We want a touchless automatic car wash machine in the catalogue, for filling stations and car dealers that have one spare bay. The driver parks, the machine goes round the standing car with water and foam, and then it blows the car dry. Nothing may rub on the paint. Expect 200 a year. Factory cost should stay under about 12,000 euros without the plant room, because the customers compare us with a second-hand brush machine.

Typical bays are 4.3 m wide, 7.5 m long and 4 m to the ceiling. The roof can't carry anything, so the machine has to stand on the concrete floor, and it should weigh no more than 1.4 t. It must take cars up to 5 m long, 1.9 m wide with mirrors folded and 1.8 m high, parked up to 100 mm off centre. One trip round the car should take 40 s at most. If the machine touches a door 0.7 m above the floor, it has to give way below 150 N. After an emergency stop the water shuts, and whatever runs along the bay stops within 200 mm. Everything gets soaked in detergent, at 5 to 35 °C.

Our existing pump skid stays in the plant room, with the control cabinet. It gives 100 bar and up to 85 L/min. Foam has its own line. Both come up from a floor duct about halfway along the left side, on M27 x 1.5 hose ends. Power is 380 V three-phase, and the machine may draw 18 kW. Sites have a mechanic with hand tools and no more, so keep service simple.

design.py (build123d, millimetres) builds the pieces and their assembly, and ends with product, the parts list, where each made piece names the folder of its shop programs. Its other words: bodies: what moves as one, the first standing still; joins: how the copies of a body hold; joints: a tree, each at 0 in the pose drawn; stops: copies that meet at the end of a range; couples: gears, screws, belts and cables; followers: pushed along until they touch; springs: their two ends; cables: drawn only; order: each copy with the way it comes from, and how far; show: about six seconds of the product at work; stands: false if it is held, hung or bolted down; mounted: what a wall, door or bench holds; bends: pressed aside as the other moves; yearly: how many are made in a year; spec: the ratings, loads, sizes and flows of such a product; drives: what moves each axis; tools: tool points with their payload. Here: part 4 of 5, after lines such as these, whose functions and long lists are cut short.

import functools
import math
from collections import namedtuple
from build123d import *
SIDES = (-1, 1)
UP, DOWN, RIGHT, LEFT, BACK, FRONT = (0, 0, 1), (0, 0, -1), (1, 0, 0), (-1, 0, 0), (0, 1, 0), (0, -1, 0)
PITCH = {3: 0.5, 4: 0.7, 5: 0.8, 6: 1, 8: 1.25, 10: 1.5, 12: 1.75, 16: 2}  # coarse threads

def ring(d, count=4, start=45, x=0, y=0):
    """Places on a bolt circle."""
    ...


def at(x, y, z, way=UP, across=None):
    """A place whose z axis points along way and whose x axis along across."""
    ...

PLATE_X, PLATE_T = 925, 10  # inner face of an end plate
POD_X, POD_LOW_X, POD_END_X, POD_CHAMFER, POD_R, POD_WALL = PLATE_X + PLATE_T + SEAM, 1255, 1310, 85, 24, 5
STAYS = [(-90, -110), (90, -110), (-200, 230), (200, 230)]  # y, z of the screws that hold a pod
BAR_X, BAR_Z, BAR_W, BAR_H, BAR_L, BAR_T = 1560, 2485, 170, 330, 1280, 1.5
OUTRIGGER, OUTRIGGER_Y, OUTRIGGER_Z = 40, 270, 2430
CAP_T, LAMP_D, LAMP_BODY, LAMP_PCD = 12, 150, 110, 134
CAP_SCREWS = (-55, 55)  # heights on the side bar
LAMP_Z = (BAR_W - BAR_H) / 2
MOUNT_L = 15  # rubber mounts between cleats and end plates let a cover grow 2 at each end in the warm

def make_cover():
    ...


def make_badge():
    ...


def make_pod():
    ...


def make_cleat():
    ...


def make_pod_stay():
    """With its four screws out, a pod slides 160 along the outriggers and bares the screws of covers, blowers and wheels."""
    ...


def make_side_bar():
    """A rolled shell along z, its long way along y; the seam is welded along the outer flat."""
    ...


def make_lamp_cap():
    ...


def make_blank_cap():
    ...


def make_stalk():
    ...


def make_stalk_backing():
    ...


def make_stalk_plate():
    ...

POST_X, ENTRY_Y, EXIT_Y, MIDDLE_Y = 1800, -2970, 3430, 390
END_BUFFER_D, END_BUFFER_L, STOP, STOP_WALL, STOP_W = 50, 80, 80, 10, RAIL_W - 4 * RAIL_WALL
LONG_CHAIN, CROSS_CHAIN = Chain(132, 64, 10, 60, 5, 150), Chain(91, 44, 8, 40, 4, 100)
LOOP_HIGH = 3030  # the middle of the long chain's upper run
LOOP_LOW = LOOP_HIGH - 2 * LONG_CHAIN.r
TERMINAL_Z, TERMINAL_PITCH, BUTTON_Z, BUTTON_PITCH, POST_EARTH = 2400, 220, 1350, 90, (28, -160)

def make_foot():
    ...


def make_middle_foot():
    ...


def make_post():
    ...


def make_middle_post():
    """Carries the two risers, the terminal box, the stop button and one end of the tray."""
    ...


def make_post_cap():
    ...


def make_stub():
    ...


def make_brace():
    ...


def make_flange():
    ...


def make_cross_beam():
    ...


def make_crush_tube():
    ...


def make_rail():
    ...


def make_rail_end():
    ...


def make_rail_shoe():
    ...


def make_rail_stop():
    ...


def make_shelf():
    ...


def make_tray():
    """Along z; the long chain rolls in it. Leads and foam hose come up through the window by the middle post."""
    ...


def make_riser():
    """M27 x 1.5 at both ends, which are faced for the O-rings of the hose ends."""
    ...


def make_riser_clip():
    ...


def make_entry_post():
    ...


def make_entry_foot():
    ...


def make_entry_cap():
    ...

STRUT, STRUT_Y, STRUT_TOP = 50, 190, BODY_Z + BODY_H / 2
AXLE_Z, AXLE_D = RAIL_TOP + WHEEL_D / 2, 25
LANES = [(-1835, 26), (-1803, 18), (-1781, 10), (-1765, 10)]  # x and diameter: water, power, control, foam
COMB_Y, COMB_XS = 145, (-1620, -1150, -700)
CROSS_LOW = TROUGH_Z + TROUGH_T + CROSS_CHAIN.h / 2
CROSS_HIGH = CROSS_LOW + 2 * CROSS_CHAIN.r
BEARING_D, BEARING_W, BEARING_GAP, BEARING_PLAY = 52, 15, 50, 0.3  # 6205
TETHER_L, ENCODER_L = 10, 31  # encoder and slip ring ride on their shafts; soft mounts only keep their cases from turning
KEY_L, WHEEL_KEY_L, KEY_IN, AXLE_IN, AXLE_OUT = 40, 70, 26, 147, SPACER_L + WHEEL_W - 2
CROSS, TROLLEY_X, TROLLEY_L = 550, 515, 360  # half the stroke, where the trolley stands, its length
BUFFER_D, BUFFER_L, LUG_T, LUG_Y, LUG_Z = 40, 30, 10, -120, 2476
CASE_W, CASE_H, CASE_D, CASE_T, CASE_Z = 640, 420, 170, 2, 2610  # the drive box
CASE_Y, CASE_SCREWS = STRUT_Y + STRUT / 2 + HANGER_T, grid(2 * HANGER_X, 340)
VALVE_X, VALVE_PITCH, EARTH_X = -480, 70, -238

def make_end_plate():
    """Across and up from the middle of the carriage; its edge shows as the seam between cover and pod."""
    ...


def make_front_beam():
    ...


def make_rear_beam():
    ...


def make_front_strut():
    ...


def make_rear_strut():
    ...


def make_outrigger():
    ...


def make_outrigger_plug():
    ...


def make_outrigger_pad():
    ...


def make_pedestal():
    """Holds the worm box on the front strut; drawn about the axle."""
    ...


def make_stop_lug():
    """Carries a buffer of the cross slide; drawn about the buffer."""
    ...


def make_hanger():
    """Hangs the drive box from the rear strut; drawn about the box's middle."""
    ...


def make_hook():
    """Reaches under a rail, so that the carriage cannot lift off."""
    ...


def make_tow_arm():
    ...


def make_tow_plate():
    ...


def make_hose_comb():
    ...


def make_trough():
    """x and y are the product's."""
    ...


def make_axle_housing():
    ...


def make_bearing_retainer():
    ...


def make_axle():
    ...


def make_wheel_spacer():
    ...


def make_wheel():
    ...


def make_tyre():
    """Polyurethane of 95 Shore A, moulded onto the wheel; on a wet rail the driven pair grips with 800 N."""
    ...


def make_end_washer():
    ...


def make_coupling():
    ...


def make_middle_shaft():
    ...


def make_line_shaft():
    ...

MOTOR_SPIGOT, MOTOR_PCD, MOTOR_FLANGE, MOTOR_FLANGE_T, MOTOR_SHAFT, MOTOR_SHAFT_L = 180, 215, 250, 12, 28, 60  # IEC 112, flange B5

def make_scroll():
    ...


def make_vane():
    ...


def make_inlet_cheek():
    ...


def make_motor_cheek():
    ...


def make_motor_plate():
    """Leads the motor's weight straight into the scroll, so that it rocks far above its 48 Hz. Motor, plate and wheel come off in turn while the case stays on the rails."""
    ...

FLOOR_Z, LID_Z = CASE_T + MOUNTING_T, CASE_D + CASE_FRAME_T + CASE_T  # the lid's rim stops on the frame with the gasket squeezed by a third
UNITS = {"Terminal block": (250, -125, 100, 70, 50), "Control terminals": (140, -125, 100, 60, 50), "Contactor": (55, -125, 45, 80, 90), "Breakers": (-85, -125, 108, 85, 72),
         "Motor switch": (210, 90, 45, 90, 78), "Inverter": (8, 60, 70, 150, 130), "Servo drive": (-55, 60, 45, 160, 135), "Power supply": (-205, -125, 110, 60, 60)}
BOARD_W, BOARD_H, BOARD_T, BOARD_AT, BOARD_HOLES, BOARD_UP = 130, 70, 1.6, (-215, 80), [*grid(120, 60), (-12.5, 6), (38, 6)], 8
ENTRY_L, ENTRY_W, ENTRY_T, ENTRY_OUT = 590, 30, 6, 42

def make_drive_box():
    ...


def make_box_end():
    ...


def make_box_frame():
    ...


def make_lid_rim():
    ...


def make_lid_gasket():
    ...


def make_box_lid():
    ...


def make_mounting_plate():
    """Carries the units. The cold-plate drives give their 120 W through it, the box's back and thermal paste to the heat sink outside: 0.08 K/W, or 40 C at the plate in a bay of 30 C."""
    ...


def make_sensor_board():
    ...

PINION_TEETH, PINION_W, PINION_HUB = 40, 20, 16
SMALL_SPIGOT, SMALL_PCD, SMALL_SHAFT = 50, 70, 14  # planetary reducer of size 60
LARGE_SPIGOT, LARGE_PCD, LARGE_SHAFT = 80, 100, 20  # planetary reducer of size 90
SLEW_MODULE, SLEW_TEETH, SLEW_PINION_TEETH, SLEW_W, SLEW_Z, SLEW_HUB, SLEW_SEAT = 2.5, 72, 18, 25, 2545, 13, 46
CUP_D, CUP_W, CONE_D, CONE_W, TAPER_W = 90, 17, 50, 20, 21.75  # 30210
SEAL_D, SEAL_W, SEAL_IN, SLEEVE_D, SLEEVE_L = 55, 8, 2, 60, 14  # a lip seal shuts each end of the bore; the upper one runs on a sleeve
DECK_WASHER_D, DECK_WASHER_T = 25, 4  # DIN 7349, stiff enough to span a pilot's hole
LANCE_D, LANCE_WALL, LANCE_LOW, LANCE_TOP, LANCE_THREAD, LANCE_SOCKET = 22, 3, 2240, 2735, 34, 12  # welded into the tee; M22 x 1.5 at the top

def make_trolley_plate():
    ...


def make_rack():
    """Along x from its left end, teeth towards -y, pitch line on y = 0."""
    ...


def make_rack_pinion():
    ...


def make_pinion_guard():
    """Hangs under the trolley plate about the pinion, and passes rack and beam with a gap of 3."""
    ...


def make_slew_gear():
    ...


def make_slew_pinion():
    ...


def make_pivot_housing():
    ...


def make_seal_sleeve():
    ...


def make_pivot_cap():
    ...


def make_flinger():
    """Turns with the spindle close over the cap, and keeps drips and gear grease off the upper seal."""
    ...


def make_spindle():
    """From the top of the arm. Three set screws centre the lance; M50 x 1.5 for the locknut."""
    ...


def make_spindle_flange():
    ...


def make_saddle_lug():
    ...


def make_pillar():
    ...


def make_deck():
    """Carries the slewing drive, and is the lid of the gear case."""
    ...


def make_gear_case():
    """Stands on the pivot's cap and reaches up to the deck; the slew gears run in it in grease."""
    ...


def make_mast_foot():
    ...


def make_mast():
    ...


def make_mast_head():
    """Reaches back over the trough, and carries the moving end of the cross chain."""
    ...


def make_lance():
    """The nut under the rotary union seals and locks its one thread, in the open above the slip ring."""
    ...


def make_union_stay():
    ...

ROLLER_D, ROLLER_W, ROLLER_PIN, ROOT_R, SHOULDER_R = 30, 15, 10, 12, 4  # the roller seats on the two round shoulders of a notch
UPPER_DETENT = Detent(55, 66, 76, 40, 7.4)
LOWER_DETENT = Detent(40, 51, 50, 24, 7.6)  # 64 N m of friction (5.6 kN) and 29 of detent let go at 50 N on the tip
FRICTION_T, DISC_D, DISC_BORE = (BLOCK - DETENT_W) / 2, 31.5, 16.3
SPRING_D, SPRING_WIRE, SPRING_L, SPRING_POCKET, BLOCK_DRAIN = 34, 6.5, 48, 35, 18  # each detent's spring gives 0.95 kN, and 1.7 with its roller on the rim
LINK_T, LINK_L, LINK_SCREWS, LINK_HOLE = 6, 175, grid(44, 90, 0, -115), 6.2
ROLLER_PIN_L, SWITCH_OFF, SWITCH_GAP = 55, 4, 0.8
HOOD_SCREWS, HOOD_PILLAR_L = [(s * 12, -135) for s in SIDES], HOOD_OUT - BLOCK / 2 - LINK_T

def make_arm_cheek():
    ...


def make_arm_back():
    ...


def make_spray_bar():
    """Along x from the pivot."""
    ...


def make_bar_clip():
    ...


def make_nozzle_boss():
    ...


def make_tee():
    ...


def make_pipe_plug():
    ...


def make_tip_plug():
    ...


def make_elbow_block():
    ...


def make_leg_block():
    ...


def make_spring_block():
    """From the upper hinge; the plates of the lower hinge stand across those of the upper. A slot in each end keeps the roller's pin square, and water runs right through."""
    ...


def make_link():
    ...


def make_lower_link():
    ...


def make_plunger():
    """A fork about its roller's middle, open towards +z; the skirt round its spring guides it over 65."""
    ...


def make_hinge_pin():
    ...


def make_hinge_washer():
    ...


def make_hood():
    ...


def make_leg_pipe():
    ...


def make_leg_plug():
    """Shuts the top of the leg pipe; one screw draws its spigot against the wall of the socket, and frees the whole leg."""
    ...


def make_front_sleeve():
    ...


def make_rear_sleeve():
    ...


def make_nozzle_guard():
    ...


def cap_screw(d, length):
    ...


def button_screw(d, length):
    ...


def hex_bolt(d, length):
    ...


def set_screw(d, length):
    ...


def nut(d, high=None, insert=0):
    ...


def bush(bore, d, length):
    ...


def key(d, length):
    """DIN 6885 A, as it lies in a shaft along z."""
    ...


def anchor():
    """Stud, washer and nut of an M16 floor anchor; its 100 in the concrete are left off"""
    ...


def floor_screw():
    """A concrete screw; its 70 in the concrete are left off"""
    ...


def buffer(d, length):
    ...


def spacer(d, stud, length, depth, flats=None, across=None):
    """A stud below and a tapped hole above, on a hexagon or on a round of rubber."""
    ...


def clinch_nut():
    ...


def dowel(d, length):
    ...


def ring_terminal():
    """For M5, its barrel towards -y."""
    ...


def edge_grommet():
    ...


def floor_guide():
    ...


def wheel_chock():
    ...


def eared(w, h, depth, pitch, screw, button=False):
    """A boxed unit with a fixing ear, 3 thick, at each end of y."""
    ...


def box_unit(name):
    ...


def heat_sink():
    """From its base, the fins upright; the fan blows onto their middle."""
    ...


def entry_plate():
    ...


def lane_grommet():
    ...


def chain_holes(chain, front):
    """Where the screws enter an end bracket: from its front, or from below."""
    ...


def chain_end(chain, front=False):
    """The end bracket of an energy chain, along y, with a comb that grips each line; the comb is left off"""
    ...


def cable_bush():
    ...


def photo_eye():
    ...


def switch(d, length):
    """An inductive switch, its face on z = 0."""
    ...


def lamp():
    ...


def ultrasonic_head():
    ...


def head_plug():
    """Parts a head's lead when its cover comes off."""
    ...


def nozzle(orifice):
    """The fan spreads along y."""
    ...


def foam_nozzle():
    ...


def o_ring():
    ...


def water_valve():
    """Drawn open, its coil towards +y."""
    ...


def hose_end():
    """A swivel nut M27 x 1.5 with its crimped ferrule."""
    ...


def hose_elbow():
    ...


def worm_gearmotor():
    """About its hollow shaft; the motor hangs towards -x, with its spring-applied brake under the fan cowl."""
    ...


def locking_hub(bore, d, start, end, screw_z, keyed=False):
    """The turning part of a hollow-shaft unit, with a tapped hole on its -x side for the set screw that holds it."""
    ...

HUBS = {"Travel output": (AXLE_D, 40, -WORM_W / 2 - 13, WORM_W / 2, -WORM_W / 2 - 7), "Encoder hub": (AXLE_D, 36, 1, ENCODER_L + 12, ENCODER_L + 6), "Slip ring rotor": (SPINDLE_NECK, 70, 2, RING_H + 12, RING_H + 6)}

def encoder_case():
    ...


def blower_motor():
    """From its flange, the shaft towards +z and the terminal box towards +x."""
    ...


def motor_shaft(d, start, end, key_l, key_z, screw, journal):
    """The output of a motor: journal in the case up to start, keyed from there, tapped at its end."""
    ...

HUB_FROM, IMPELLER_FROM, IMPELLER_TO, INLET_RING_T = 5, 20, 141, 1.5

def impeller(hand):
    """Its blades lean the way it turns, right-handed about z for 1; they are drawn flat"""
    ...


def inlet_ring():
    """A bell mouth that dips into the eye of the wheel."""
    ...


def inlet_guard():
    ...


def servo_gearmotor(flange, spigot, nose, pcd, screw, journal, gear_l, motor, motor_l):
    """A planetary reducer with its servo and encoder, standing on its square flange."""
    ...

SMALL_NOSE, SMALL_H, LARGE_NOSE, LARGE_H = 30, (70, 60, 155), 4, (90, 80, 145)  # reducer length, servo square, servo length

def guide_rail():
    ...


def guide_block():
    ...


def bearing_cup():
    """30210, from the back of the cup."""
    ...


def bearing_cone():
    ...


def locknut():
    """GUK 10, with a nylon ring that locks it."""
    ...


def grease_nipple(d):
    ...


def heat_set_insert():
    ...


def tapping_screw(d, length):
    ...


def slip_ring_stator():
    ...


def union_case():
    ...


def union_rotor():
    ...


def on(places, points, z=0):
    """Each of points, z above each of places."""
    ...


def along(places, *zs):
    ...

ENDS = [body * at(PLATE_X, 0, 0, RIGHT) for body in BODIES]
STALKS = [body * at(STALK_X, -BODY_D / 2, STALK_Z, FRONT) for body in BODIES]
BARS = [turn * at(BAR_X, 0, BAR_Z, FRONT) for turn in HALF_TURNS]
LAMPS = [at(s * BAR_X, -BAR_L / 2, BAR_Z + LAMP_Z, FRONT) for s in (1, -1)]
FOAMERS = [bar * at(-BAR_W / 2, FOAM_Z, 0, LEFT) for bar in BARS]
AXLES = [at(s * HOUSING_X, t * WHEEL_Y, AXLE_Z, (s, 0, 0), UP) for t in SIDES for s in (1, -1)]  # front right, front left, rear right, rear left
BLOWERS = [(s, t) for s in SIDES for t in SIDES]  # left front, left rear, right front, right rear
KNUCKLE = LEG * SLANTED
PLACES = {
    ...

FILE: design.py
    "Pod washer": on(ENDS, STAYS, POD_END_X - PLATE_X),
    "Pod screw": on(ENDS, STAYS, POD_END_X - PLATE_X + 2),
    "Side bar": BARS,
    "Side bar screw": [b * at(BAR_W / 2, OUTRIGGER_Z - BAR_Z, s * OUTRIGGER_Y, RIGHT) for b in BARS for s in SIDES],
    "Lamp cap": on(LAMPS, [(0, -LAMP_Z)], -CAP_T / 2),
    "Blank cap": on(LAMPS, [(0, -LAMP_Z)], CAP_T / 2 - BAR_L),
    "Cap screw": [b * at(t * BAR_W / 2, y, s * (BAR_L - CAP_T) / 2, (t, 0, 0)) for b in BARS for t in SIDES for s in SIDES for y in CAP_SCREWS],
    "Lamp": LAMPS,
    "Lamp screw": on(LAMPS, ring(LAMP_PCD, 3, 30), 4),
    "Foam nozzle": FOAMERS,
    "Foam nut": along(FOAMERS, -BAR_T - 8),
}


def copies(name, piece):
    return [place * piece for place in PLACES[name]]


if __name__ == "__main__":
    assembly = Compound(children=[
        *copies("Foot", make_foot()),  # Foot
        *copies("Middle foot", make_middle_foot()),  # Middle foot
        *copies("Post", make_post()),  # Post
        *copies("Middle post", make_middle_post()),  # Middle post
        *copies("Post cap", make_post_cap()),  # Post cap
        *copies("Stub", make_stub()),  # Stub
        *copies("Brace", make_brace()),  # Brace
        *copies("Flange", make_flange()),  # Flange
        *copies("Cross beam", make_cross_beam()),  # Cross beam
        *copies("Crush tube", make_crush_tube()),  # Crush tube
        *copies("Flange bolt", hex_bolt(12, 40)),  # Flange bolt
        *copies("Flange nut", nut(12, insert=3.6)),  # Flange nut
        *copies("Anchor", anchor()),  # Anchor
        *copies("Rail", make_rail()),  # Rail
        *copies("Rail end", make_rail_end()),  # Rail end
        *copies("Rail shoe", make_rail_shoe()),  # Rail shoe
        *copies("Rail bolt", hex_bolt(12, 130)),  # Rail bolt
        *copies("Rail washer", bush(13, 24, 2.5)),  # Rail washer
        *copies("Rail nut", nut(12, insert=3.6)),  # Rail nut

        *copies("Rail stop", make_rail_stop()),  # Rail stop
        *copies("End buffer", buffer(END_BUFFER_D, END_BUFFER_L)),  # End buffer
        *copies("Shelf", make_shelf()),  # Shelf
        *copies("Tray", make_tray()),  # Tray
        *copies("Tray screw", button_screw(6, 10)),  # Tray screw
        *copies("Chain anchor", chain_end(LONG_CHAIN)),  # Chain anchor
        *copies("Anchor screw", cap_screw(5, 14)),  # Anchor screw
        *copies("Riser", make_riser()),  # Riser
        *copies("Riser clip", make_riser_clip()),  # Riser clip
        *copies("Clip screw", cap_screw(6, 10)),  # Clip screw
        *copies("Hose end", hose_end()),  # Hose end
        *copies("Hose seal", o_ring()),  # Hose seal
        *copies("Water valve", water_valve()),  # Water valve
        *copies("Terminal box", eared(90, TERMINAL_PITCH - 20, 80, TERMINAL_PITCH, 6)),  # Terminal box
        *copies("Stop button", eared(68, BUTTON_PITCH - 20, 55, BUTTON_PITCH, 6, button=True)),  # Stop button
        *copies("Post screw", cap_screw(6, 10)),  # Post screw
        *copies("Entry foot", make_entry_foot()),  # Entry foot
        *copies("Entry post", make_entry_post()),  # Entry post
        *copies("Entry cap", make_entry_cap()),  # Entry cap
        *copies("Photo eye", photo_eye()),  # Photo eye
        *copies("Side ranger", photo_eye()),  # Side ranger
        *copies("Floor guide", floor_guide()),  # Floor guide
        *copies("Wheel chock", wheel_chock()),  # Wheel chock
        *copies("Floor screw", floor_screw()),  # Floor screw
        *copies("End plate", make_end_plate()),  # End plate
        *copies("Front beam", make_front_beam()),  # Front beam
        *copies("Rear beam", make_rear_beam()),  # Rear beam
        *copies("Front strut", make_front_strut()),  # Front strut
        *copies("Rear strut", make_rear_strut()),  # Rear strut
        *copies("Outrigger pad", make_outrigger_pad()),  # Outrigger pad
        *copies("Pad screw", cap_screw(8, 20)),  # Pad screw
        *copies("Outrigger", make_outrigger()),  # Outrigger
        *copies("Outrigger plug", make_outrigger_plug()),  # Outrigger plug
        *copies("Edge grommet", edge_grommet()),  # Edge grommet
        *copies("Pedestal", make_pedestal()),  # Pedestal
        *copies("Stop lug", make_stop_lug()),  # Stop lug
        *copies("Buffer", buffer(BUFFER_D, BUFFER_L)),  # Buffer
        *copies("Hanger", make_hanger()),  # Hanger
        *copies("Hook", make_hook()),  # Hook
        *copies("Hook screw", cap_screw(8, 16)),  # Hook screw
        *copies("Home switch", switch(12, 36)),  # Home switch
        *copies("Switch nut", nut(12, 6)),  # Switch nut
        *copies("Tow arm", make_tow_arm()),  # Tow arm
        *copies("Tow plate", make_tow_plate()),  # Tow plate
        *copies("Hose comb", make_hose_comb()),  # Hose comb
        *copies("Lane grommet", lane_grommet()),  # Lane grommet
        *copies("Chain driver", chain_end(LONG_CHAIN, front=True)),  # Chain driver
        *copies("Driver screw", cap_screw(5, 14)),  # Driver screw
        *copies("Trough", make_trough()),  # Trough
        *copies("Trough screw", button_screw(6, 10)),  # Trough screw
        *copies("Cross chain end", chain_end(CROSS_CHAIN)),  # Cross chain end
        *copies("Cross chain screw", cap_screw(4, 14)),  # Cross chain screw
        *copies("Cable bush", cable_bush()),  # Cable bush
        *copies("Foam valve", eared(40, VALVE_PITCH - 20, 90, VALVE_PITCH, 5)),  # Foam valve
        *copies("Valve screw", cap_screw(5, 8)),  # Valve screw
        *copies("Axle housing", make_axle_housing()),  # Axle housing
        *copies("Bearing retainer", make_bearing_retainer()),  # Bearing retainer
        *copies("Housing screw", cap_screw(8, 25)),  # Housing screw
        *copies("Bearing outer", bush(33.7, BEARING_D, BEARING_W)),  # Bearing outer
        *copies("Bearing inner", bush(AXLE_D, 33.6, BEARING_W)),  # Bearing inner
        *copies("Axle", make_axle()),  # Axle
        *copies("Wheel spacer", make_wheel_spacer()),  # Wheel spacer
        *copies("Wheel", make_wheel()),  # Wheel
        *copies("Tyre", make_tyre()),  # Tyre
        *copies("Wheel key", key(25, 70)),  # Wheel key
        *copies("End washer", make_end_washer()),  # End washer
        *copies("End screw", hex_bolt(10, 25)),  # End screw
        *copies("Travel gearmotor", worm_gearmotor()),  # Travel gearmotor
        *copies("Travel output", locking_hub(*HUBS["Travel output"], keyed=True)),  # Travel output
        *copies("Gearbox screw", cap_screw(8, 20)),  # Gearbox screw
        *copies("Middle shaft", make_middle_shaft()),  # Middle shaft
        *copies("Line shaft", make_line_shaft()),  # Line shaft
        *copies("Coupling", make_coupling()),  # Coupling
        *copies("Shaft key", key(25, 40)),  # Shaft key
        *copies("Set screw", set_screw(6, 8)),  # Set screw
        *copies("Encoder case", encoder_case()),  # Encoder case
        *copies("Encoder hub", locking_hub(*HUBS["Encoder hub"])),  # Encoder hub
        *copies("Encoder screw", cap_screw(4, 35)),  # Encoder screw
        *copies("Tether mount", spacer(4, 6, TETHER_L, 5, across=10)),  # Tether mount
        *copies("Scroll", make_scroll()),  # Scroll
        *copies("Inlet cheek", make_inlet_cheek()),  # Inlet cheek
        *copies("Motor cheek", make_motor_cheek()),  # Motor cheek
        *copies("Motor plate", make_motor_plate()),  # Motor plate
        *copies("Plate screw", cap_screw(6, 16)),  # Plate screw
        *copies("Vane", make_vane()),  # Vane
        *copies("Blower motor", blower_motor()),  # Blower motor
        *copies("Blower shaft", motor_shaft(MOTOR_SHAFT, HUB_FROM, MOTOR_SHAFT_L, KEY_L, 32, 10, 30)),  # Blower shaft
        *copies("Blower key", key(28, 40)),  # Blower key
        *copies("Impeller", impeller(1)),  # Impeller
        *copies("Left impeller", impeller(-1)),  # Left impeller
        *copies("Motor screw", hex_bolt(12, 25)),  # Motor screw
        *copies("Blower screw", cap_screw(6, 16)),  # Blower screw
        *copies("Inlet ring", inlet_ring()),  # Inlet ring
        *copies("Inlet guard", inlet_guard()),  # Inlet guard
        *copies("Guard screw", button_screw(4, 10)),  # Guard screw
        *copies("Drive box", make_drive_box()),  # Drive box
        *copies("Box end", make_box_end()),  # Box end
        *copies("Box frame", make_box_frame()),  # Box frame
        *copies("Mounting plate", make_mounting_plate()),  # Mounting plate
        *copies("Box lid", make_box_lid()),  # Box lid
        *copies("Lid rim", make_lid_rim()),  # Lid rim
        *copies("Lid gasket", make_lid_gasket()),  # Lid gasket
        *copies("Box screw", cap_screw(6, 14)),  # Box screw
        *copies("Lid screw", button_screw(5, 10)),  # Lid screw
        *copies("Terminal block", box_unit("Terminal block")),  # Terminal block
        *copies("Control terminals", box_unit("Control terminals")),  # Control terminals
        *copies("Breakers", box_unit("Breakers")),  # Breakers
        *copies("Motor switch", box_unit("Motor switch")),  # Motor switch
        *copies("Contactor", box_unit("Contactor")),  # Contactor
        *copies("Inverter", box_unit("Inverter")),  # Inverter
        *copies("Servo drive", box_unit("Servo drive")),  # Servo drive
        *copies("Power supply", box_unit("Power supply")),  # Power supply
        *copies("Unit screw", cap_screw(4, 8)),  # Unit screw
        *copies("Heat sink", heat_sink()),  # Heat sink
        *copies("Sink screw", cap_screw(5, 16)),  # Sink screw
        *copies("Standoff", spacer(3, 5, BOARD_UP, 6, flats=5.5)),  # Standoff
        *copies("Sensor board", make_sensor_board()),  # Sensor board
        *copies("Board screw", button_screw(3, 6)),  # Board screw
        *copies("Entry plate", entry_plate()),  # Entry plate
        *copies("Entry screw", cap_screw(4, 12)),  # Entry screw
        *copies("Entry nut", clinch_nut()),  # Entry nut
        *copies("Earth terminal", ring_terminal()),  # Earth terminal
        *copies("Earth screw", cap_screw(5, 6)),  # Earth screw
        *copies("Earth stud", dowel(5, 10)),  # Earth stud
        *copies("Earth nut", nut(5, insert=1.5)),  # Earth nut
        *copies("Guide rail", guide_rail()),  # Guide rail
        *copies("Guide block", guide_block()),  # Guide block
        *copies("Guide screw", cap_screw(5, 14)),  # Guide screw
        *copies("Rack", make_rack()),  # Rack
        *copies("Rack screw", cap_screw(6, 14)),  # Rack screw
        *copies("Trolley plate", make_trolley_plate()),  # Trolley plate
        *copies("Block screw", cap_screw(5, 20)),  # Block screw
        *copies("Cross gearmotor", servo_gearmotor(62, SMALL_SPIGOT, SMALL_NOSE, SMALL_PCD, 5, 17, *SMALL_H)),  # Cross gearmotor
        *copies("Cross output", motor_shaft(SMALL_SHAFT, -PINION_W - PINION_HUB, -1, 25, -19, 5, 17)),  # Cross output
        *copies("Cross motor screw", cap_screw(5, 20)),  # Cross motor screw
        *copies("Rack pinion", make_rack_pinion()),  # Rack pinion
        *copies("Cross key", key(14, 25)),  # Cross key
        *copies("Cross washer", bush(5.3, 20, 2)),  # Cross washer
        *copies("Cross end screw", cap_screw(5, 12)),  # Cross end screw
        *copies("Pinion guard", make_pinion_guard()),  # Pinion guard
        *copies("Pinion guard screw", cap_screw(5, 12)),  # Pinion guard screw
        *copies("Pivot housing", make_pivot_housing()),  # Pivot housing
        *copies("Lip seal", bush(SEAL_D, CUP_D, SEAL_W)),  # Lip seal
        *copies("Top seal", bush(SLEEVE_D, CUP_D, SEAL_W)),  # Top seal
        *copies("Bearing cup", bearing_cup()),  # Bearing cup
        *copies("Bearing cone", bearing_cone()),  # Bearing cone
        *copies("Seal sleeve", make_seal_sleeve()),  # Seal sleeve
        *copies("Pivot cap", make_pivot_cap()),  # Pivot cap
        *copies("Pivot screw", cap_screw(8, 45)),  # Pivot screw
        *copies("Grease nipple", grease_nipple(8)),  # Grease nipple
        *copies("Spindle", make_spindle()),  # Spindle
        *copies("Spindle flange", make_spindle_flange()),  # Spindle flange
        *copies("Saddle lug", make_saddle_lug()),  # Saddle lug
        *copies("Flinger", make_flinger()),  # Flinger
        *copies("Locknut", locknut()),  # Locknut
        *copies("Slew gear", make_slew_gear()),  # Slew gear
        *copies("Slew key", key(46, 32)),  # Slew key
        *copies("Gear case", make_gear_case()),  # Gear case
        *copies("Gear case screw", tapping_screw(4.2, 22)),  # Gear case screw
        *copies("Case insert", heat_set_insert()),  # Case insert
        *copies("Case nipple", grease_nipple(6)),  # Case nipple
        *copies("Pillar", make_pillar()),  # Pillar
        *copies("Deck", make_deck()),  # Deck
        *copies("Deck washer", bush(10.5, DECK_WASHER_D, DECK_WASHER_T)),  # Deck washer
        *copies("Deck screw", cap_screw(10, 25)),  # Deck screw
        *copies("Mast foot", make_mast_foot()),  # Mast foot
        *copies("Mast", make_mast()),  # Mast
        *copies("Mast head", make_mast_head()),  # Mast head
        *copies("Mast screw", cap_screw(8, 16)),  # Mast screw
        *copies("Slew gearmotor", servo_gearmotor(90, LARGE_SPIGOT, LARGE_NOSE, LARGE_PCD, 6, 25, *LARGE_H)),  # Slew gearmotor
        *copies("Slew output", motor_shaft(LARGE_SHAFT, -SLEW_W - 2, -1, 22, -14, 6, 25)),  # Slew output
        *copies("Slew motor screw", cap_screw(6, 20)),  # Slew motor screw
        *copies("Slew pinion", make_slew_pinion()),  # Slew pinion
        *copies("Pinion key", key(20, 22)),  # Pinion key
        *copies("Slew washer", bush(6.4, 28, 3)),  # Slew washer
        *copies("Slew end screw", cap_screw(6, 16)),  # Slew end screw
        *copies("Slip ring stator", slip_ring_stator()),  # Slip ring stator
        *copies("Slip ring rotor", locking_hub(*HUBS["Slip ring rotor"])),  # Slip ring rotor
        *copies("Hub set screw", set_screw(5, 6)),  # Hub set screw
        *copies("Ring screw", cap_screw(4, 8)),  # Ring screw
        *copies("Lance", make_lance()),  # Lance
        *copies("Lance screw", set_screw(5, 12)),  # Lance screw
        *copies("Lance nut", nut(LANCE_D, 10)),  # Lance nut
        *copies("Union case", union_case()),  # Union case
        *copies("Union rotor", union_rotor()),  # Union rotor
        *copies("Union stay", make_union_stay()),  # Union stay
        *copies("Stay screw", cap_screw(6, 14)),  # Stay screw
        *copies("Arm back", make_arm_back()),  # Arm back
        *copies("Arm cheek", make_arm_cheek()),  # Arm cheek
        *copies("Hub screw", cap_screw(8, 18)),  # Hub screw
        *copies("Spray bar", make_spray_bar()),  # Spray bar
        *copies("Bar clip", make_bar_clip()),  # Bar clip
        *copies("Tee", make_tee()),  # Tee
        *copies("Nozzle boss", make_nozzle_boss()),  # Nozzle boss
        *copies("Pipe plug", make_pipe_plug()),  # Pipe plug
        *copies("Roof nozzle", nozzle(1.1)),  # Roof nozzle
        *copies("Leg nozzle", nozzle(0.85)),  # Leg nozzle
        *copies("Elbow block", make_elbow_block()),  # Elbow block
        *copies("Elbow screw", button_screw(8, 20)),  # Elbow screw
        *copies("Spring block", make_spring_block()),  # Spring block
        *copies("Link", make_link()),  # Link
        *copies("Lower link", make_lower_link()),  # Lower link
        *copies("Link screw", button_screw(6, 16)),  # Link screw
        *copies("Upper friction ring", bush(UPPER_DETENT.ring_bore, UPPER_DETENT.ring_d, FRICTION_T)),  # Upper friction ring
        *copies("Lower friction ring", bush(LOWER_DETENT.ring_bore, LOWER_DETENT.ring_d, FRICTION_T)),  # Lower friction ring
        *copies("Plunger", make_plunger()),  # Plunger
        *copies("Roller", bush(ROLLER_PIN, ROLLER_D, ROLLER_W)),  # Roller
        *copies("Roller pin", dowel(ROLLER_PIN - 0.03, ROLLER_PIN_L)),  # Roller pin
        *copies("Upper spring", bush(SPRING_D - 2 * SPRING_WIRE, SPRING_D, SPRING_L)),  # Upper spring
        *copies("Lower spring", bush(SPRING_D - 2 * SPRING_WIRE, SPRING_D, SPRING_L)),  # Lower spring
        *copies("Hinge pin", make_hinge_pin()),  # Hinge pin
        *copies("Upper disc spring", bush(DISC_BORE, DISC_D, UPPER_DETENT.stack)),  # Upper disc spring
        *copies("Lower disc spring", bush(DISC_BORE, DISC_D, LOWER_DETENT.stack)),  # Lower disc spring
        *copies("Hinge washer", make_hinge_washer()),  # Hinge washer
        *copies("Hinge screw", button_screw(10, 20)),  # Hinge screw
        *copies("Release switch", switch(8, 12)),  # Release switch
        *copies("Release nut", nut(8, 4)),  # Release nut
        *copies("Hood pillar", spacer(6, LINK_T - 0.5, HOOD_PILLAR_L, 12, flats=10)),  # Hood pillar
        *copies("Hood", make_hood()),  # Hood
        *copies("Hood screw", button_screw(6, 12)),  # Hood screw
        *copies("Leg block", make_leg_block()),  # Leg block
        *copies("Leg pipe", make_leg_pipe()),  # Leg pipe
        *copies("Leg plug", make_leg_plug()),  # Leg plug
        *copies("Tip plug", make_tip_plug()),  # Tip plug
        *copies("Leg screw", button_screw(10, 25)),  # Leg screw
        *copies("Hose elbow", hose_elbow()),  # Hose elbow
        *copies("Front sleeve", make_front_sleeve()),  # Front sleeve
        *copies("Rear sleeve", make_rear_sleeve()),  # Rear sleeve
        *copies("Nozzle guard", make_nozzle_guard()),  # Nozzle guard
        *copies("Cover", make_cover()),  # Cover
        *copies("Badge", make_badge()),  # Badge
        *copies("Cleat", make_cleat()),  # Cleat
        *copies("Cover mount", spacer(6, 10, MOUNT_L, 7, across=20)),  # Cover mount
        *copies("Cleat screw", cap_screw(6, 16)),  # Cleat screw
        *copies("Stalk", make_stalk()),  # Stalk
        *copies("Stalk plate", make_stalk_plate()),  # Stalk plate
        *copies("Stalk backing", make_stalk_backing()),  # Stalk backing
        *copies("Stalk nut", nut(20, 10)),  # Stalk nut
        *copies("Ultrasonic head", ultrasonic_head()),  # Ultrasonic head
        *copies("Head screw", cap_screw(4, 12)),  # Head screw
        *copies("Head plug", head_plug()),  # Head plug
        *copies("Pod", make_pod()),  # Pod
        *copies("Pod stay", make_pod_stay()),  # Pod stay
        *copies("Pod washer", bush(8.4, 24, 2)),  # Pod washer
        *copies("Pod screw", button_screw(8, 20)),  # Pod screw
        *copies("Side bar", make_side_bar()),  # Side bar
        *copies("Side bar screw", button_screw(10, 12)),  # Side bar screw
        *copies("Lamp cap", make_lamp_cap()),  # Lamp cap
        *copies("Blank cap", make_blank_cap()),  # Blank cap
        *copies("Cap screw", button_screw(4, 12)),  # Cap screw
        *copies("Lamp", lamp()),  # Lamp
        *copies("Lamp screw", button_screw(4, 16)),  # Lamp screw
        *copies("Foam nozzle", foam_nozzle()),  # Foam nozzle
        *copies("Foam nut", nut(16, 8)),  # Foam nut
    ])


# ---------------------------------------------------------------- the product
MILD, STAINLESS, HARD, ALLOY = "mild steel S235", "stainless steel 304", "stainless steel 420", "aluminium 6061-T6"
ZINC, BRIGHT, ANODISED = "zinc steel", "stainless steel", "aluminium"
YELLOW, RED, BLACK, BLUE = "#e9e400 plastic", "#e5484d plastic", "#1d1e22 paint", "#2aa9e0 paint"
G_QUARTER = 1.337


def thread(is_male, d, pitch, start, end):
    return {"male": is_male, "d": d, "pitch": pitch or PITCH[d], "from": start, "to": end}


def male(d, z0, z1, pitch=None):
    return thread(True, d, pitch, (0, 0, z0), (0, 0, z1))


def female(d, z0, z1, pitch=None, place=(0, 0)):
    return thread(False, d, pitch, (*place, z0), (*place, z1))


def hub_thread(name):
    bore, d, *_, z = HUBS[name]
    return thread(False, 5, None, (-d / 2, 0, z), (-bore / 2, 0, z))


def chain_threads(chain, front=False):
    return [thread(False, chain.screw, None, spot(place), spot(place, z=-12)) for place in chain_holes(chain, front)]


def made(folder, material, finish, *threads):
    return {"folder": folder, "material": material, "finish": finish, **({"threads": threads} if threads else {})}


def inox(name):
    """A standard fastener in stainless steel."""
    return {"bought": f"{name} stainless", "finish": BRIGHT}


def hard_inox(name):
    """A self-clinching fastener for stainless sheet: precipitation hardened."""
    return {"bought": name, "material": "stainless steel 17-4PH", "finish": BRIGHT}


def unit(name, finish, grams, *threads, **more):
    return {"bought": name, "finish": finish, "grams": grams, **({"threads": threads} if threads else {}), **more}


def n(name, *numbers):
    """Copies by their numbers; all of them if none is given."""
    return [f"{name}-{k}" for k in numbers or range(1, len(PLACES[name]) + 1)]


def every(*names):
    return [copy for name in names for copy in n(name)]


def nth(k, count):
    """The numbers of the k-th set of count copies."""
    return range((k - 1) * count + 1, k * count + 1)


def spot(place, x=0, y=0, z=0):
    return tuple(round(v, 3) for v in (place * Pos(x, y, z)).position)


def way(place, x=0, y=0, z=1):
    return tuple(round(v, 5) for v in (place * Pos(x, y, z)).position - place.position)


def put(copies, side=None, travel=60):
    return [{"put": copies, **({"from": side, "travel": travel} if side else {})}]


def lead_in(copies, *moves):
    return [{"put": copies, "path": moves}]


def fit(name, *numbers, travel=40, axis=(0, 0, 1)):
    """Steps that bring copies in along their own axis; those that come from one side go in together."""
    sides = {}
    for copy in n(name, *numbers):
        sides.setdefault(way(PLACES[name][int(copy.rpartition("-")[2]) - 1], *axis), []).append(copy)
    return [step for side, copies in sides.items() for step in put(copies, side, travel)]


def group(name, *steps):
    return [{"group": name, "steps": [step for some in steps for step in some]}]


def locked_switch(name, lock, k):
    """The lock nut goes on over the switch's face before the switch is screwed in."""
    place, title = PLACES[name][k - 1], f"{name.lower()} {k}"
    return group(title, put(n(name, k)), put(n(lock, k), way(place, z=-1), 30)) + put([f"@{title}"], way(place), 40)


def earth(k):
    return fit("Earth terminal", k, travel=20) + (fit("Earth screw", k, travel=20) if k < 4 else fit("Earth nut", travel=20))


def join(kind, ones, others):
    """Joins copies in pairs, or all of ones to a single other."""
    return [[a, b, kind] for a, b in zip(ones, others * len(ones) if len(others) == 1 else others, strict=True)]


def twice(copies, times=2):
    return [copy for copy in copies for _ in range(times)]


BELOW, KEYWAY = (0, 0, -1), (1, 0, 0)
IMPELLERS = n("Impeller", 1) + n("Left impeller") + n("Impeller", 2)


def hose_end_steps(k):
    return fit("Hose seal", k, travel=20) + fit("Hose end", k)


def post_steps(k):
    corner, inward = k < 5, RIGHT if k % 2 else LEFT
    steps = [put(n("Foot", k) if corner else n("Middle foot")), put(n("Post", k) if corner else n("Middle post"), UP), put(n("Post cap", k), UP)]
    if corner:
        steps += [put(n("Stub", k), inward), put(n("Flange", k), inward), fit("Brace", *nth(k, 2), axis=KEYWAY, travel=100)]
    if k in (3, 5):
        steps += [put(n("Shelf", 2), FRONT) if corner else put(n("Shelf", 1), BACK)]
    if not corner:
        for i, valve in ((1, fit("Hose seal", 6, travel=20) + fit("Water valve")), (2, [])):
            steps += [group(f"riser {i}", put(n("Riser", i)), put(n("Riser clip", 2 * i - 1), DOWN, 700), put(n("Riser clip", 2 * i), UP, 700), valve, hose_end_steps(i), hose_end_steps(3 + i)), put([f"@riser {i}"], (SIDES[i - 1], 0, 0), 200)]
        steps += [fit("Clip screw", *range(1, 9)), fit("Terminal box"), fit("Stop button"), fit("Post screw"), earth(1)]
    return group(f"post {k}", *steps) + put([f"@post {k}"], UP if corner else LEFT, 300) + fit("Anchor", *nth(k, 4))


def frame_steps():
    steps = [step for k in range(1, 5) for step in post_steps(k)]
    for k in (1, 2):
        steps += group(f"cross beam {k}", put(n("Cross beam", k)), put(n("Crush tube", 2 * k - 1, 2 * k, 2 * k + 3, 2 * k + 4), UP, 110), fit("Flange", 2 * k + 3, 2 * k + 4, axis=BELOW)) + put([f"@cross beam {k}"], UP, 400)
    steps += fit("Flange bolt", travel=50) + fit("Flange nut", travel=20)
    for k in (1, 2):
        steps += group(f"rail {k}", put(n("Rail", k)), put(n("Rail end", 2 * k - 1), FRONT), put(n("Rail end", 2 * k), BACK), put(n("Rail shoe", *nth(k, 2)), DOWN), put(n("Rail stop", *nth(k, 2)), UP), fit("End buffer", *nth(k, 2))) + put([f"@rail {k}"], UP, 300)
        steps += group(f"entry post {k}", put(n("Entry foot", k)), put(n("Entry post", k), UP), put(n("Entry cap", k), UP), fit("Photo eye", *nth(k, 3)), fit("Side ranger", k)) + put([f"@entry post {k}"], UP)
    steps += fit("Rail washer") + fit("Rail bolt", travel=140) + fit("Rail nut") + fit("Anchor", *range(21, 25))
    return steps + put(every("Floor guide", "Wheel chock"), UP, 100) + fit("Floor screw", travel=100)


def chassis_steps():
    tow = group("tow arm", put(n("Tow arm")), put(n("Tow plate"), BACK), put(n("Hose comb"), UP))
    return group("chassis", put(n("End plate", 2)), put(every("Front beam", "Rear beam", "Front strut", "Rear strut"), RIGHT), put(n("End plate", 1), RIGHT),
                 lead_in(n("Pedestal"), (0, -100, -100)), put(n("Stop lug"), BACK), put(n("Hanger"), BACK), tow, put(["@tow arm"], UP)) + put(["@chassis"]) + fit("Cable bush", axis=BELOW)


def trolley_steps():
    steps = [step for k in (2, 1) for step in lead_in(n("Guide rail", k) + n("Guide block", *nth(k, 2)), (0, 0, 30), (0, -750, 0))]
    steps += fit("Guide screw") + lead_in(n("Rack"), (0, -40, 0), (0, 0, -200)) + fit("Rack screw", travel=70) + fit("Buffer")
    steps += lead_in(n("Trolley plate"), (0, 0, 40), (0, -700, 0)) + fit("Block screw")
    steps += group("pivot", put(n("Pivot housing")), fit("Bearing cup")) + put(["@pivot"], UP, 700) + fit("Grease nipple", travel=20)
    # The lower seal rides up with the spindle, and a split drift seats it.
    steps += group("spindle", put(n("Spindle")), put(n("Spindle flange"), DOWN), put(n("Saddle lug"), DOWN), fit("Lip seal", travel=320), put(n("Bearing cone", 1), UP, 320)) + put(["@spindle"], DOWN, 420)
    steps += [step for name, k in (("Bearing cone", 2), ("Seal sleeve", 1), ("Top seal", 1), ("Pivot cap", 1)) for step in fit(name, k, travel=220)] + fit("Pivot screw", travel=60) + fit("Flinger", travel=200) + fit("Locknut", travel=200)
    steps += fit("Gear case", travel=200) + fit("Slew key", axis=KEYWAY, travel=15) + fit("Slew gear", travel=200) + fit("Set screw", 9, travel=130) + fit("Case insert", travel=20) + fit("Case nipple", travel=20)
    steps += fit("Pillar") + fit("Deck washer", 5, 6, 7, 8) + fit("Deck screw", 5, 6, 7, 8) + fit("Deck", travel=450) + fit("Deck washer", 1, 2, 3, 4) + fit("Deck screw", 1, 2, 3, 4) + fit("Gear case screw")
    steps += group("slew drive", put(every("Slew gearmotor", "Slew output")), fit("Pinion key", axis=KEYWAY), put(n("Slew pinion"), DOWN), fit("Slew washer"), fit("Slew end screw")) + put(["@slew drive"], UP, 500) + fit("Slew motor screw")
    steps += fit("Tether mount", 3, 4) + put(every("Slip ring stator", "Slip ring rotor"), UP, 420) + fit("Ring screw") + fit("Hub set screw", 3, travel=20) + locked_switch("Home switch", "Switch nut", 2)
    steps += group("cross drive", put(every("Cross gearmotor", "Cross output")), fit("Cross key", axis=KEYWAY)) + put(["@cross drive"], UP, 600) + fit("Cross motor screw")
    return steps + put(n("Rack pinion"), DOWN, 120) + fit("Cross washer") + fit("Cross end screw") + lead_in(n("Pinion guard"), (0, -110, 0), (0, 0, -150)) + fit("Pinion guard screw")


def chain_steps():
    chain_end = lambda k: put(n("Cross chain end", k), UP) + fit("Cross chain screw", *nth(k, 4))
    steps = group("trough", put(n("Trough")), chain_end(1)) + put(["@trough"], UP, 150) + fit("Trough screw", travel=20)
    steps += group("mast", put(n("Mast foot")), fit("Mast"), fit("Mast head"), chain_end(2)) + put(["@mast"], UP, 450) + lead_in(n("Mast screw"), (0, 0, 30), (40, 0, 0), (0, 0, 600))
    return steps + fit("Lane grommet") + put(n("Chain driver"), BACK) + fit("Driver screw")


def blower_steps(k):
    s, t = BLOWERS[k - 1]
    out, inward = (s, 0, 0), (-s, 0, 0)
    bolts = [lead_in(n("Motor screw", i), (-s * 30, 0, 0), way(PLACES["Motor screw"][i - 1], x, y, 0)) for i, (x, y) in zip(nth(k, 4), ring(MOTOR_PCD))]
    fan = group(f"fan {k}", put(n("Blower motor", k) + n("Blower shaft", k)), put(n("Motor plate", k), out, 80), *bolts,
                fit("Blower key", k, axis=KEYWAY, travel=12), put([IMPELLERS[k - 1]], out, 160), fit("End washer", 4 + k), fit("End screw", 4 + k))
    steps = group(f"blower {k}", put(n("Motor cheek", k)), put(n("Scroll", k), out), put(n("Vane", *nth(k, 6)), DOWN, 80), put(n("Inlet cheek", k), out), fan, put([f"@fan {k}"], inward, 160), fit("Plate screw", *nth(k, 6), travel=20))
    return steps + lead_in([f"@blower {k}"], (0, 0, 64), (0, t * 600, 0)) + fit("Blower screw", *nth(k, 4)) + fit("Inlet ring", k) + fit("Inlet guard", k) + fit("Guard screw", *nth(k, 4))


def axle_steps(k):
    out, inward = way(AXLES[k - 1]), way(AXLES[k - 1], z=-1)
    bearing = lambda i: n("Bearing inner", i) + n("Bearing outer", i)
    shaft = group(f"axle {k}", put(n("Axle", k)), put(bearing(2 * k - 1), out, 140), put(bearing(2 * k), inward, 100))
    steps = group(f"wheel unit {k}", put(n("Axle housing", k)), shaft, put([f"@axle {k}"], out, 160), *([fit("Shaft key", 7 + k, axis=KEYWAY)] if k < 3 else []))
    steps += put([f"@wheel unit {k}"], out, 200) + fit("Bearing retainer", k, travel=130) + fit("Housing screw", *nth(k, 4)) + fit("Wheel spacer", k, travel=130) + fit("Wheel key", k, axis=KEYWAY)
    steps += group(f"wheel {k}", put(n("Wheel", k)), put(n("Tyre", k), inward, 100))
    return steps + put([f"@wheel {k}"], out, 120) + fit("End washer", k) + fit("End screw", k)


def travel_steps():
    steps = lead_in(every("Travel gearmotor", "Travel output"), (-20, 0, 0), (0, -300, 0)) + fit("Gearbox screw")
    steps += group("middle shaft", put(n("Middle shaft")), fit("Shaft key", 1, 2, 3, axis=KEYWAY)) + lead_in(["@middle shaft"], (260, 0, 0), (0, -200, 0))
    for k, out in ((1, RIGHT), (2, LEFT)):
        steps += put(n("Coupling", 2 * k - 1), out, 950)
        steps += group(f"line shaft {k}", put(n("Line shaft", k)), fit("Shaft key", 2 * k + 2, 2 * k + 3, axis=KEYWAY)) + put([f"@line shaft {k}"], out, 900) + put(n("Coupling", 2 * k), out, 250)
    steps += [step for k in range(1, 5) for step in axle_steps(k)] + fit("Set screw", *range(1, 9), travel=20)
    return steps + fit("Tether mount", 1, 2, travel=20) + lead_in(every("Encoder case", "Encoder hub"), (70, 0, 0), (0, 200, 0)) + fit("Encoder screw", travel=50) + fit("Hub set screw", 1, 2, travel=20)


def box_steps():
    case = group("case", put(n("Drive box")), put(n("Box end", 1), RIGHT), put(n("Box end", 2), LEFT), put(n("Box frame"), BACK), fit("Entry nut", travel=15))
    plate = group("mounting plate", put(n("Mounting plate")), fit("Standoff"), put(every(*UNITS), BACK), fit("Unit screw"), fit("Sensor board"), fit("Board screw"), earth(3))
    steps = earth(2) + group("drive box", case, put(["@case"]), plate, put(["@mounting plate"], BACK, 200), fit("Heat sink"), fit("Sink screw"), fit("Entry plate"), fit("Entry screw"))
    steps += put(["@drive box"], BACK, 300) + fit("Box screw")
    steps += group("lid", put(n("Box lid")), put(n("Lid rim"), FRONT), put(n("Earth stud"), BACK), earth(4), put(n("Lid gasket"), FRONT)) + put(["@lid"], BACK, 100) + fit("Lid screw")
    return steps + fit("Foam valve") + fit("Valve screw")


def cover_steps(k):
    out, inward = way(STALKS[k - 1]), way(STALKS[k - 1], z=-1)
    stalk = group(f"stalk {k}", put(n("Stalk", k)), fit("Stalk plate", k), fit("Ultrasonic head", k), fit("Head screw", *nth(k, 2), travel=20), put(n("Stalk nut", k), inward))
    steps = group(f"cover {k}", put(n("Cover", k)), fit("Badge", k), put(n("Cleat", *nth(k, 4)), inward, 260), fit("Cover mount", *nth(k, 4)), put(n("Stalk backing", k), inward), stalk, put([f"@stalk {k}"], out), put(n("Stalk nut", 2 + k), inward), fit("Head plug", k))
    return steps + put([f"@cover {k}"], out, 300) + fit("Cleat screw", *nth(k, 4), travel=20)


def side_steps(k):
    out, inward = way(ENDS[k - 1]), way(ENDS[k - 1], z=-1)
    steps = []
    for i in nth(k, 2):
        steps += group(f"outrigger {i}", put(n("Outrigger", i)), put(n("Outrigger pad", i), inward), put(n("Outrigger plug", i), out), fit("Edge grommet", i, travel=20)) + put([f"@outrigger {i}"], out) + fit("Pad screw", *nth(i, 4))
    steps += put(n("Hook", k), out, 200) + fit("Hook screw", *nth(k, 2)) + (locked_switch("Home switch", "Switch nut", 1) if k == 2 else []) + fit("Pod stay", *nth(k, 4)) + put(n("Pod", k), out, 720) + fit("Pod washer", *nth(k, 4)) + fit("Pod screw", *nth(k, 4))
    steps += group(f"side bar {k}", put(n("Side bar", k)), put(n("Foam nozzle", k), inward), lead_in(n("Foam nut", k), (out[0] * 40, 0, 0), (0, 700, 0)), put(n("Lamp cap", k), FRONT), put(n("Blank cap", k), BACK),
                   fit("Cap screw", *nth(k, 8)), fit("Lamp", k, travel=60), fit("Lamp screw", *nth(k, 3)))
    return steps + lead_in([f"@side bar {k}"], (out[0] * 180, 0, 0)) + fit("Side bar screw", *nth(k, 2), travel=20)


def arm_steps():
    up, down = way(KNUCKLE), way(KNUCKLE, z=-1)
    pipe = group("leg pipe", put(n("Leg pipe")), put(n("Leg plug"), up), put(n("Tip plug"), DOWN), fit("Nozzle boss", *range(6, 15)), fit("Hose elbow", 2))
    leg = group("leg", pipe, put(["@leg pipe"]), put(n("Leg block"), up), fit("Leg screw"))
    plungers = [step for k, side in ((1, up), (2, down)) for step in group(f"plunger {k}", put(n("Plunger", k)), put(n("Roller", k), side), fit("Roller pin", k, travel=60)) + put([f"@plunger {k}"], side, 80)]
    rings = [step for name in ("Upper friction ring", "Lower friction ring") for step in fit(name, axis=BELOW, travel=20)]
    # A clamp holds each block against its spring while the hinge pin goes in.
    knuckle = group("knuckle", put(n("Spring block")), fit("Upper spring", travel=90), fit("Lower spring", travel=90), plungers, fit("Link"), fit("Lower link"), fit("Link screw"), rings, fit("Hood pillar"),
                    put(n("Elbow block"), up, 120), leg, put(["@leg"], down, 120), fit("Hinge pin", travel=90), fit("Upper disc spring"), fit("Lower disc spring"), fit("Hinge washer"), fit("Hinge screw"),
                    *[locked_switch("Release switch", "Release nut", k) for k in (1, 2)], put(n("Front sleeve"), FRONT), put(n("Rear sleeve"), BACK), fit("Nozzle guard"), fit("Leg nozzle"))
    bar = group("spray bar", put(n("Spray bar")), put(n("Bar clip", 1), LEFT, 620), put(n("Bar clip", 2), RIGHT, 270), fit("Tee"), fit("Lance"), fit("Nozzle boss", *range(1, 6)), fit("Hose elbow", 1), fit("Pipe plug", axis=BELOW), fit("Roof nozzle"))
    steps = group("arm", put(n("Arm back")), put(n("Arm cheek", 1), FRONT), put(n("Arm cheek", 2), BACK), knuckle, put(["@knuckle"], DOWN, 200), fit("Elbow screw"), fit("Hood", axis=(0, -1, 0), travel=300), fit("Hood screw"))
    steps += lead_in(["@arm"], (0, 0, -35), (0, -900, 0)) + fit("Hub screw") + bar + put(["@spray bar"], DOWN, 620) + fit("Clip screw", *range(9, 13)) + fit("Lance screw", travel=20) + fit("Lance nut")
    return steps + put(every("Union case", "Union rotor"), UP, 260) + fit("Union stay", travel=420) + fit("Stay screw") + hose_end_steps(3)


CARRIAGE_STEPS = [chassis_steps(), trolley_steps(), *map(blower_steps, range(1, 5)), travel_steps(), box_steps(), chain_steps(), cover_steps(1), cover_steps(2)]
ORDER = [
    *frame_steps(),
    *group("carriage", *CARRIAGE_STEPS), *put(["@carriage"], UP, 700),
    *side_steps(1), *side_steps(2),
    *post_steps(5), *put(n("Tray"), UP, 300), *fit("Tray screw"), *put(n("Chain anchor"), UP), *fit("Anchor screw"),
    *arm_steps(),
]


def wheel_parts(k):
    return [*(f"{name}-{k}" for name in ("Axle", "Wheel spacer", "Wheel", "Tyre", "Wheel key", "End washer", "End screw")), *n("Bearing inner", *nth(k, 2))]

MOVING = {
    "drive axle": wheel_parts(1) + wheel_parts(2) + every("Travel output", "Middle shaft", "Line shaft", "Coupling", "Shaft key") + n("Set screw", *range(1, 9)) + n("Hub set screw", 1),
    "right idler": wheel_parts(3),
    "left idler": wheel_parts(4) + n("Encoder hub") + n("Hub set screw", 2),
    **{f"impeller {k}": n("Blower shaft", k) + n("Blower key", k) + IMPELLERS[k - 1:k] + n("End washer", 4 + k) + n("End screw", 4 + k) for k in range(1, 5)},
    "trolley": every("Guide block", "Trolley plate", "Block screw", "Cross gearmotor", "Cross motor screw", "Pinion guard", "Pinion guard screw", "Pivot housing", "Lip seal", "Top seal", "Bearing cup", "Pivot cap", "Pivot screw", "Grease nipple",
                     "Gear case", "Gear case screw", "Case insert", "Case nipple", "Pillar", "Deck", "Deck washer", "Deck screw", "Mast foot", "Mast", "Mast head", "Mast screw", "Slew gearmotor", "Slew motor screw", "Slip ring stator", "Ring screw", "Union case", "Union stay", "Stay screw")
    + n("Home switch", 2) + n("Switch nut", 2) + n("Hose end", 3) + n("Hose seal", 3) + n("Tether mount", 3, 4) + n("Cross chain end", 2) + n("Cross chain screw", *nth(2, 4)),
    "rack pinion": every("Cross output", "Rack pinion", "Cross key", "Cross washer", "Cross end screw"),
    "slew pinion": every("Slew output", "Slew pinion", "Pinion key", "Slew washer", "Slew end screw"),
    "arm": every("Bearing cone", "Seal sleeve", "Spindle", "Spindle flange", "Saddle lug", "Flinger", "Locknut", "Slew gear", "Slew key", "Slip ring rotor", "Lance", "Lance screw", "Lance nut", "Union rotor", "Arm back", "Arm cheek", "Hub screw", "Spray bar", "Bar clip", "Tee",
                 "Elbow block", "Elbow screw", "Roof nozzle", "Pipe plug") + n("Set screw", 9) + n("Hub set screw", 3) + n("Clip screw", *range(9, 13)) + n("Hose elbow", 1) + n("Nozzle boss", *range(1, 6)),
    "knuckle": every("Spring block", "Link", "Lower link", "Link screw", "Upper friction ring", "Lower friction ring", "Upper spring", "Lower spring", "Hinge pin", "Upper disc spring", "Lower disc spring",
                     "Hinge washer", "Hinge screw", "Release switch", "Release nut", "Hood pillar", "Hood", "Hood screw"),
    **{f"{name} plunger": n("Plunger", k) + n("Roller", k) + n("Roller pin", k) for k, name in ((1, "upper"), (2, "lower"))},
    "leg": every("Leg block", "Leg pipe", "Leg plug", "Tip plug", "Leg screw", "Front sleeve", "Rear sleeve", "Nozzle guard", "Leg nozzle") + n("Hose elbow", 2) + n("Nozzle boss", *range(6, 15)),
}
FRAME = [copy for copy in every(*list(PLACES)[:list(PLACES).index("End plate")]) if copy not in MOVING["trolley"] + MOVING["arm"]] + n("Earth terminal", 1) + n("Earth screw", 1)
CARRIAGE = [copy for copy in every(*PLACES) if copy not in FRAME and not any(copy in body for body in MOVING.values())]

# Steel is MIG welded and then galvanised or painted; stainless steel is TIG welded, the spray pipes with a purge and tried at 150 bar.
# Screws without a lock nut go in with medium threadlocker, nozzles with anaerobic pipe sealant, roller pins with retaining compound; hinge pins and plungers are greased.
JOINS = [
    *join("weld", every("Foot", "Middle foot", "Post cap"), every("Post", "Middle post") * 2), *join("weld", n("Stub"), n("Post")), *join("weld", n("Brace"), twice(n("Post"))), *join("weld", n("Brace"), twice(n("Stub"))),
    *join("weld", n("Flange"), n("Stub") + twice(n("Cross beam"))), *join("weld", n("Crush tube"), twice(n("Cross beam")) * 2),
    *join("weld", every("Rail end", "Rail stop"), twice(n("Rail")) * 2), *join("weld", n("Rail shoe"), n("Rail end")), *join("weld", n("Shelf"), n("Middle post") + n("Post", 3)),
    *join("weld", n("Riser clip"), twice(n("Riser"))), *join("weld", every("Entry foot", "Entry cap"), n("Entry post") * 2),
    *[pair for plate in n("End plate") for pair in join("weld", every("Front beam", "Rear beam", "Front strut", "Rear strut"), [plate])],
    *join("weld", every("Outrigger pad", "Outrigger plug"), n("Outrigger") * 2), *join("weld", n("Pedestal"), n("Front strut")),
    *join("weld", n("Stop lug"), n("Front beam")), *join("weld", every("Hanger", "Tow arm"), n("Rear strut")), *join("weld", n("Tow plate"), n("Tow arm")),
    *join("weld", n("Hose comb"), n("Tow arm")), *join("weld", every("Mast foot", "Mast head"), n("Mast")), *join("weld", n("Saddle lug"), n("Spindle flange")), *join("weld", n("Lance"), n("Tee")),
    *join("weld", n("Vane"), twice(n("Scroll"), 6)), *join("weld", every("Box end", "Box frame"), n("Drive box")), *join("weld", n("Box end"), n("Box frame")), *join("weld", n("Lid rim"), n("Box lid")),
    *join("weld", every("Inlet cheek", "Motor cheek"), n("Scroll") * 2), *join("weld", n("Spindle flange"), n("Spindle")), *join("weld", n("Arm cheek"), n("Arm back")),
    *join("weld", every("Bar clip", "Tee", "Pipe plug") + n("Nozzle boss", *range(1, 6)) + n("Hose elbow", 1), n("Spray bar")),
    *join("weld", every("Leg plug", "Tip plug") + n("Nozzle boss", *range(6, 15)) + n("Hose elbow", 2), n("Leg pipe")), *join("weld", n("Stalk plate"), n("Stalk")),
    *join("press", n("Bearing inner"), twice(n("Axle"))), *join("press", n("Entry nut"), n("Drive box")), *join("press", n("Earth stud"), n("Box lid")),
    *join("glue", n("Roller pin"), n("Plunger")), *join("overmould", n("Tyre"), n("Wheel")), *join("snap", n("Edge grommet"), n("Outrigger")),
    *join("press", every("Lip seal", "Top seal", "Bearing cup"), n("Pivot housing")), *join("press", n("Bearing cone", 1), n("Spindle")), *join("press", n("Case insert"), n("Gear case")),
    *join("glue", every("Upper friction ring", "Lower friction ring"), every("Link", "Lower link")), *join("glue", n("Head plug"), n("Stalk")),
    *join("snap", n("Lane grommet"), every("Tow plate", "Hose comb")), *join("press", n("Cable bush"), n("End plate", 1, 1, 2, 2, 2)),
    *join("glue", n("Badge"), n("Cover")), *join("glue", n("Cleat"), twice(n("Cover"), 4)), *join("glue", n("Front sleeve"), n("Rear sleeve")), *join("glue", n("Lid gasket"), n("Box lid")),
]


def hinge(name, parent, child, place, **more):
    return {"name": name, "type": "hinge", "on": parent, "moves": child, "at": spot(place), "axis": way(place), **more}


def slide(name, parent, child, place, axis, limits):
    return {"name": name, "type": "slide", "on": parent, "moves": child, "at": spot(place), "axis": axis, "range": limits}


# ---------------------------------------------------------------- hoses and cables
def run(d, *legs, finish="black rubber"):
    """A cable along legs (body, corner, corner, ...); a corner is (x, y, z), or (x, y, z, radius) if it is wider than three diameters."""
    corners = [(body, Vector(p[:3]), p[3] if len(p) > 3 else 3.2 * d) for body, *points in legs for p in points]
    ways = [(b[1] - a[1]).normalized() for a, b in zip(corners, corners[1:])]
    through = []
    for (body, p, radius), a, b in zip(corners, ways[:1] + ways, ways + ways[-1:]):
        cut = radius * (a - b).length / (a + b).length
        for q, heading in ([(p - a * cut, a), (p + b * cut, b)] if cut > 0.01 else [(p, a)]):
            if not through or (q - Vector(through[-1][1])).length > 0.5:
                through.append([body, [round(v, 2) for v in q], [round(v, 4) for v in heading]])
    return {"d": d, "finish": finish, "through": through}


WATER, POWER, CONTROL, FOAM = range(4)
LOOP_Y, CROSS_LOOP_X, ENTRY_Y_AT, ROOF_Z = 1980, TROLLEY_X + 345, CASE_Y + ENTRY_OUT, CASE_Z + CASE_H / 2
CROSS_LANES = {"water": -22, "slew": 2, "cross": 14, "release": 24, "arm home": 31}  # side by side in the cross chain
BOARD_TOP, BOARD_BOTTOM, TERMINAL_Y = CASE_Z + BOARD_AT[1] + BOARD_H / 2, BOARD_AT[1] - BOARD_H / 2 + 2, CASE_Y + FLOOR_Z + BOARD_UP + 5
UNIT_OF = {"power": "Terminal block", "control": "Control terminals", "travel": "Inverter", "cross": "Servo drive", "slew": "Servo drive", "fan": "Power supply", **{f"blower {k}": "Motor switch" for k in range(1, 5)}}
VALVE_FRONT, FRONT_OF_STRUT = STRUT_Y - 20, STRUT_Y - STRUT / 2 - 12
CROSSING_X, CROSSING_Z = 764, ROOF_Z + 30  # where leads pass from front to rear, beyond the trolley's reach


def lane_y(lane):
    return COMB_Y + LANES[lane][0] + POST_X


def long_loop(x):
    return (x, LOOP_Y, LOOP_LOW, LONG_CHAIN.r), (x, LOOP_Y, LOOP_HIGH, LONG_CHAIN.r)


def cross_loop(y):
    """From the moving end of the cross chain."""
    return (CROSS_LOOP_X, y, CROSS_HIGH, CROSS_CHAIN.r), (CROSS_LOOP_X, y, CROSS_LOW, CROSS_CHAIN.r)
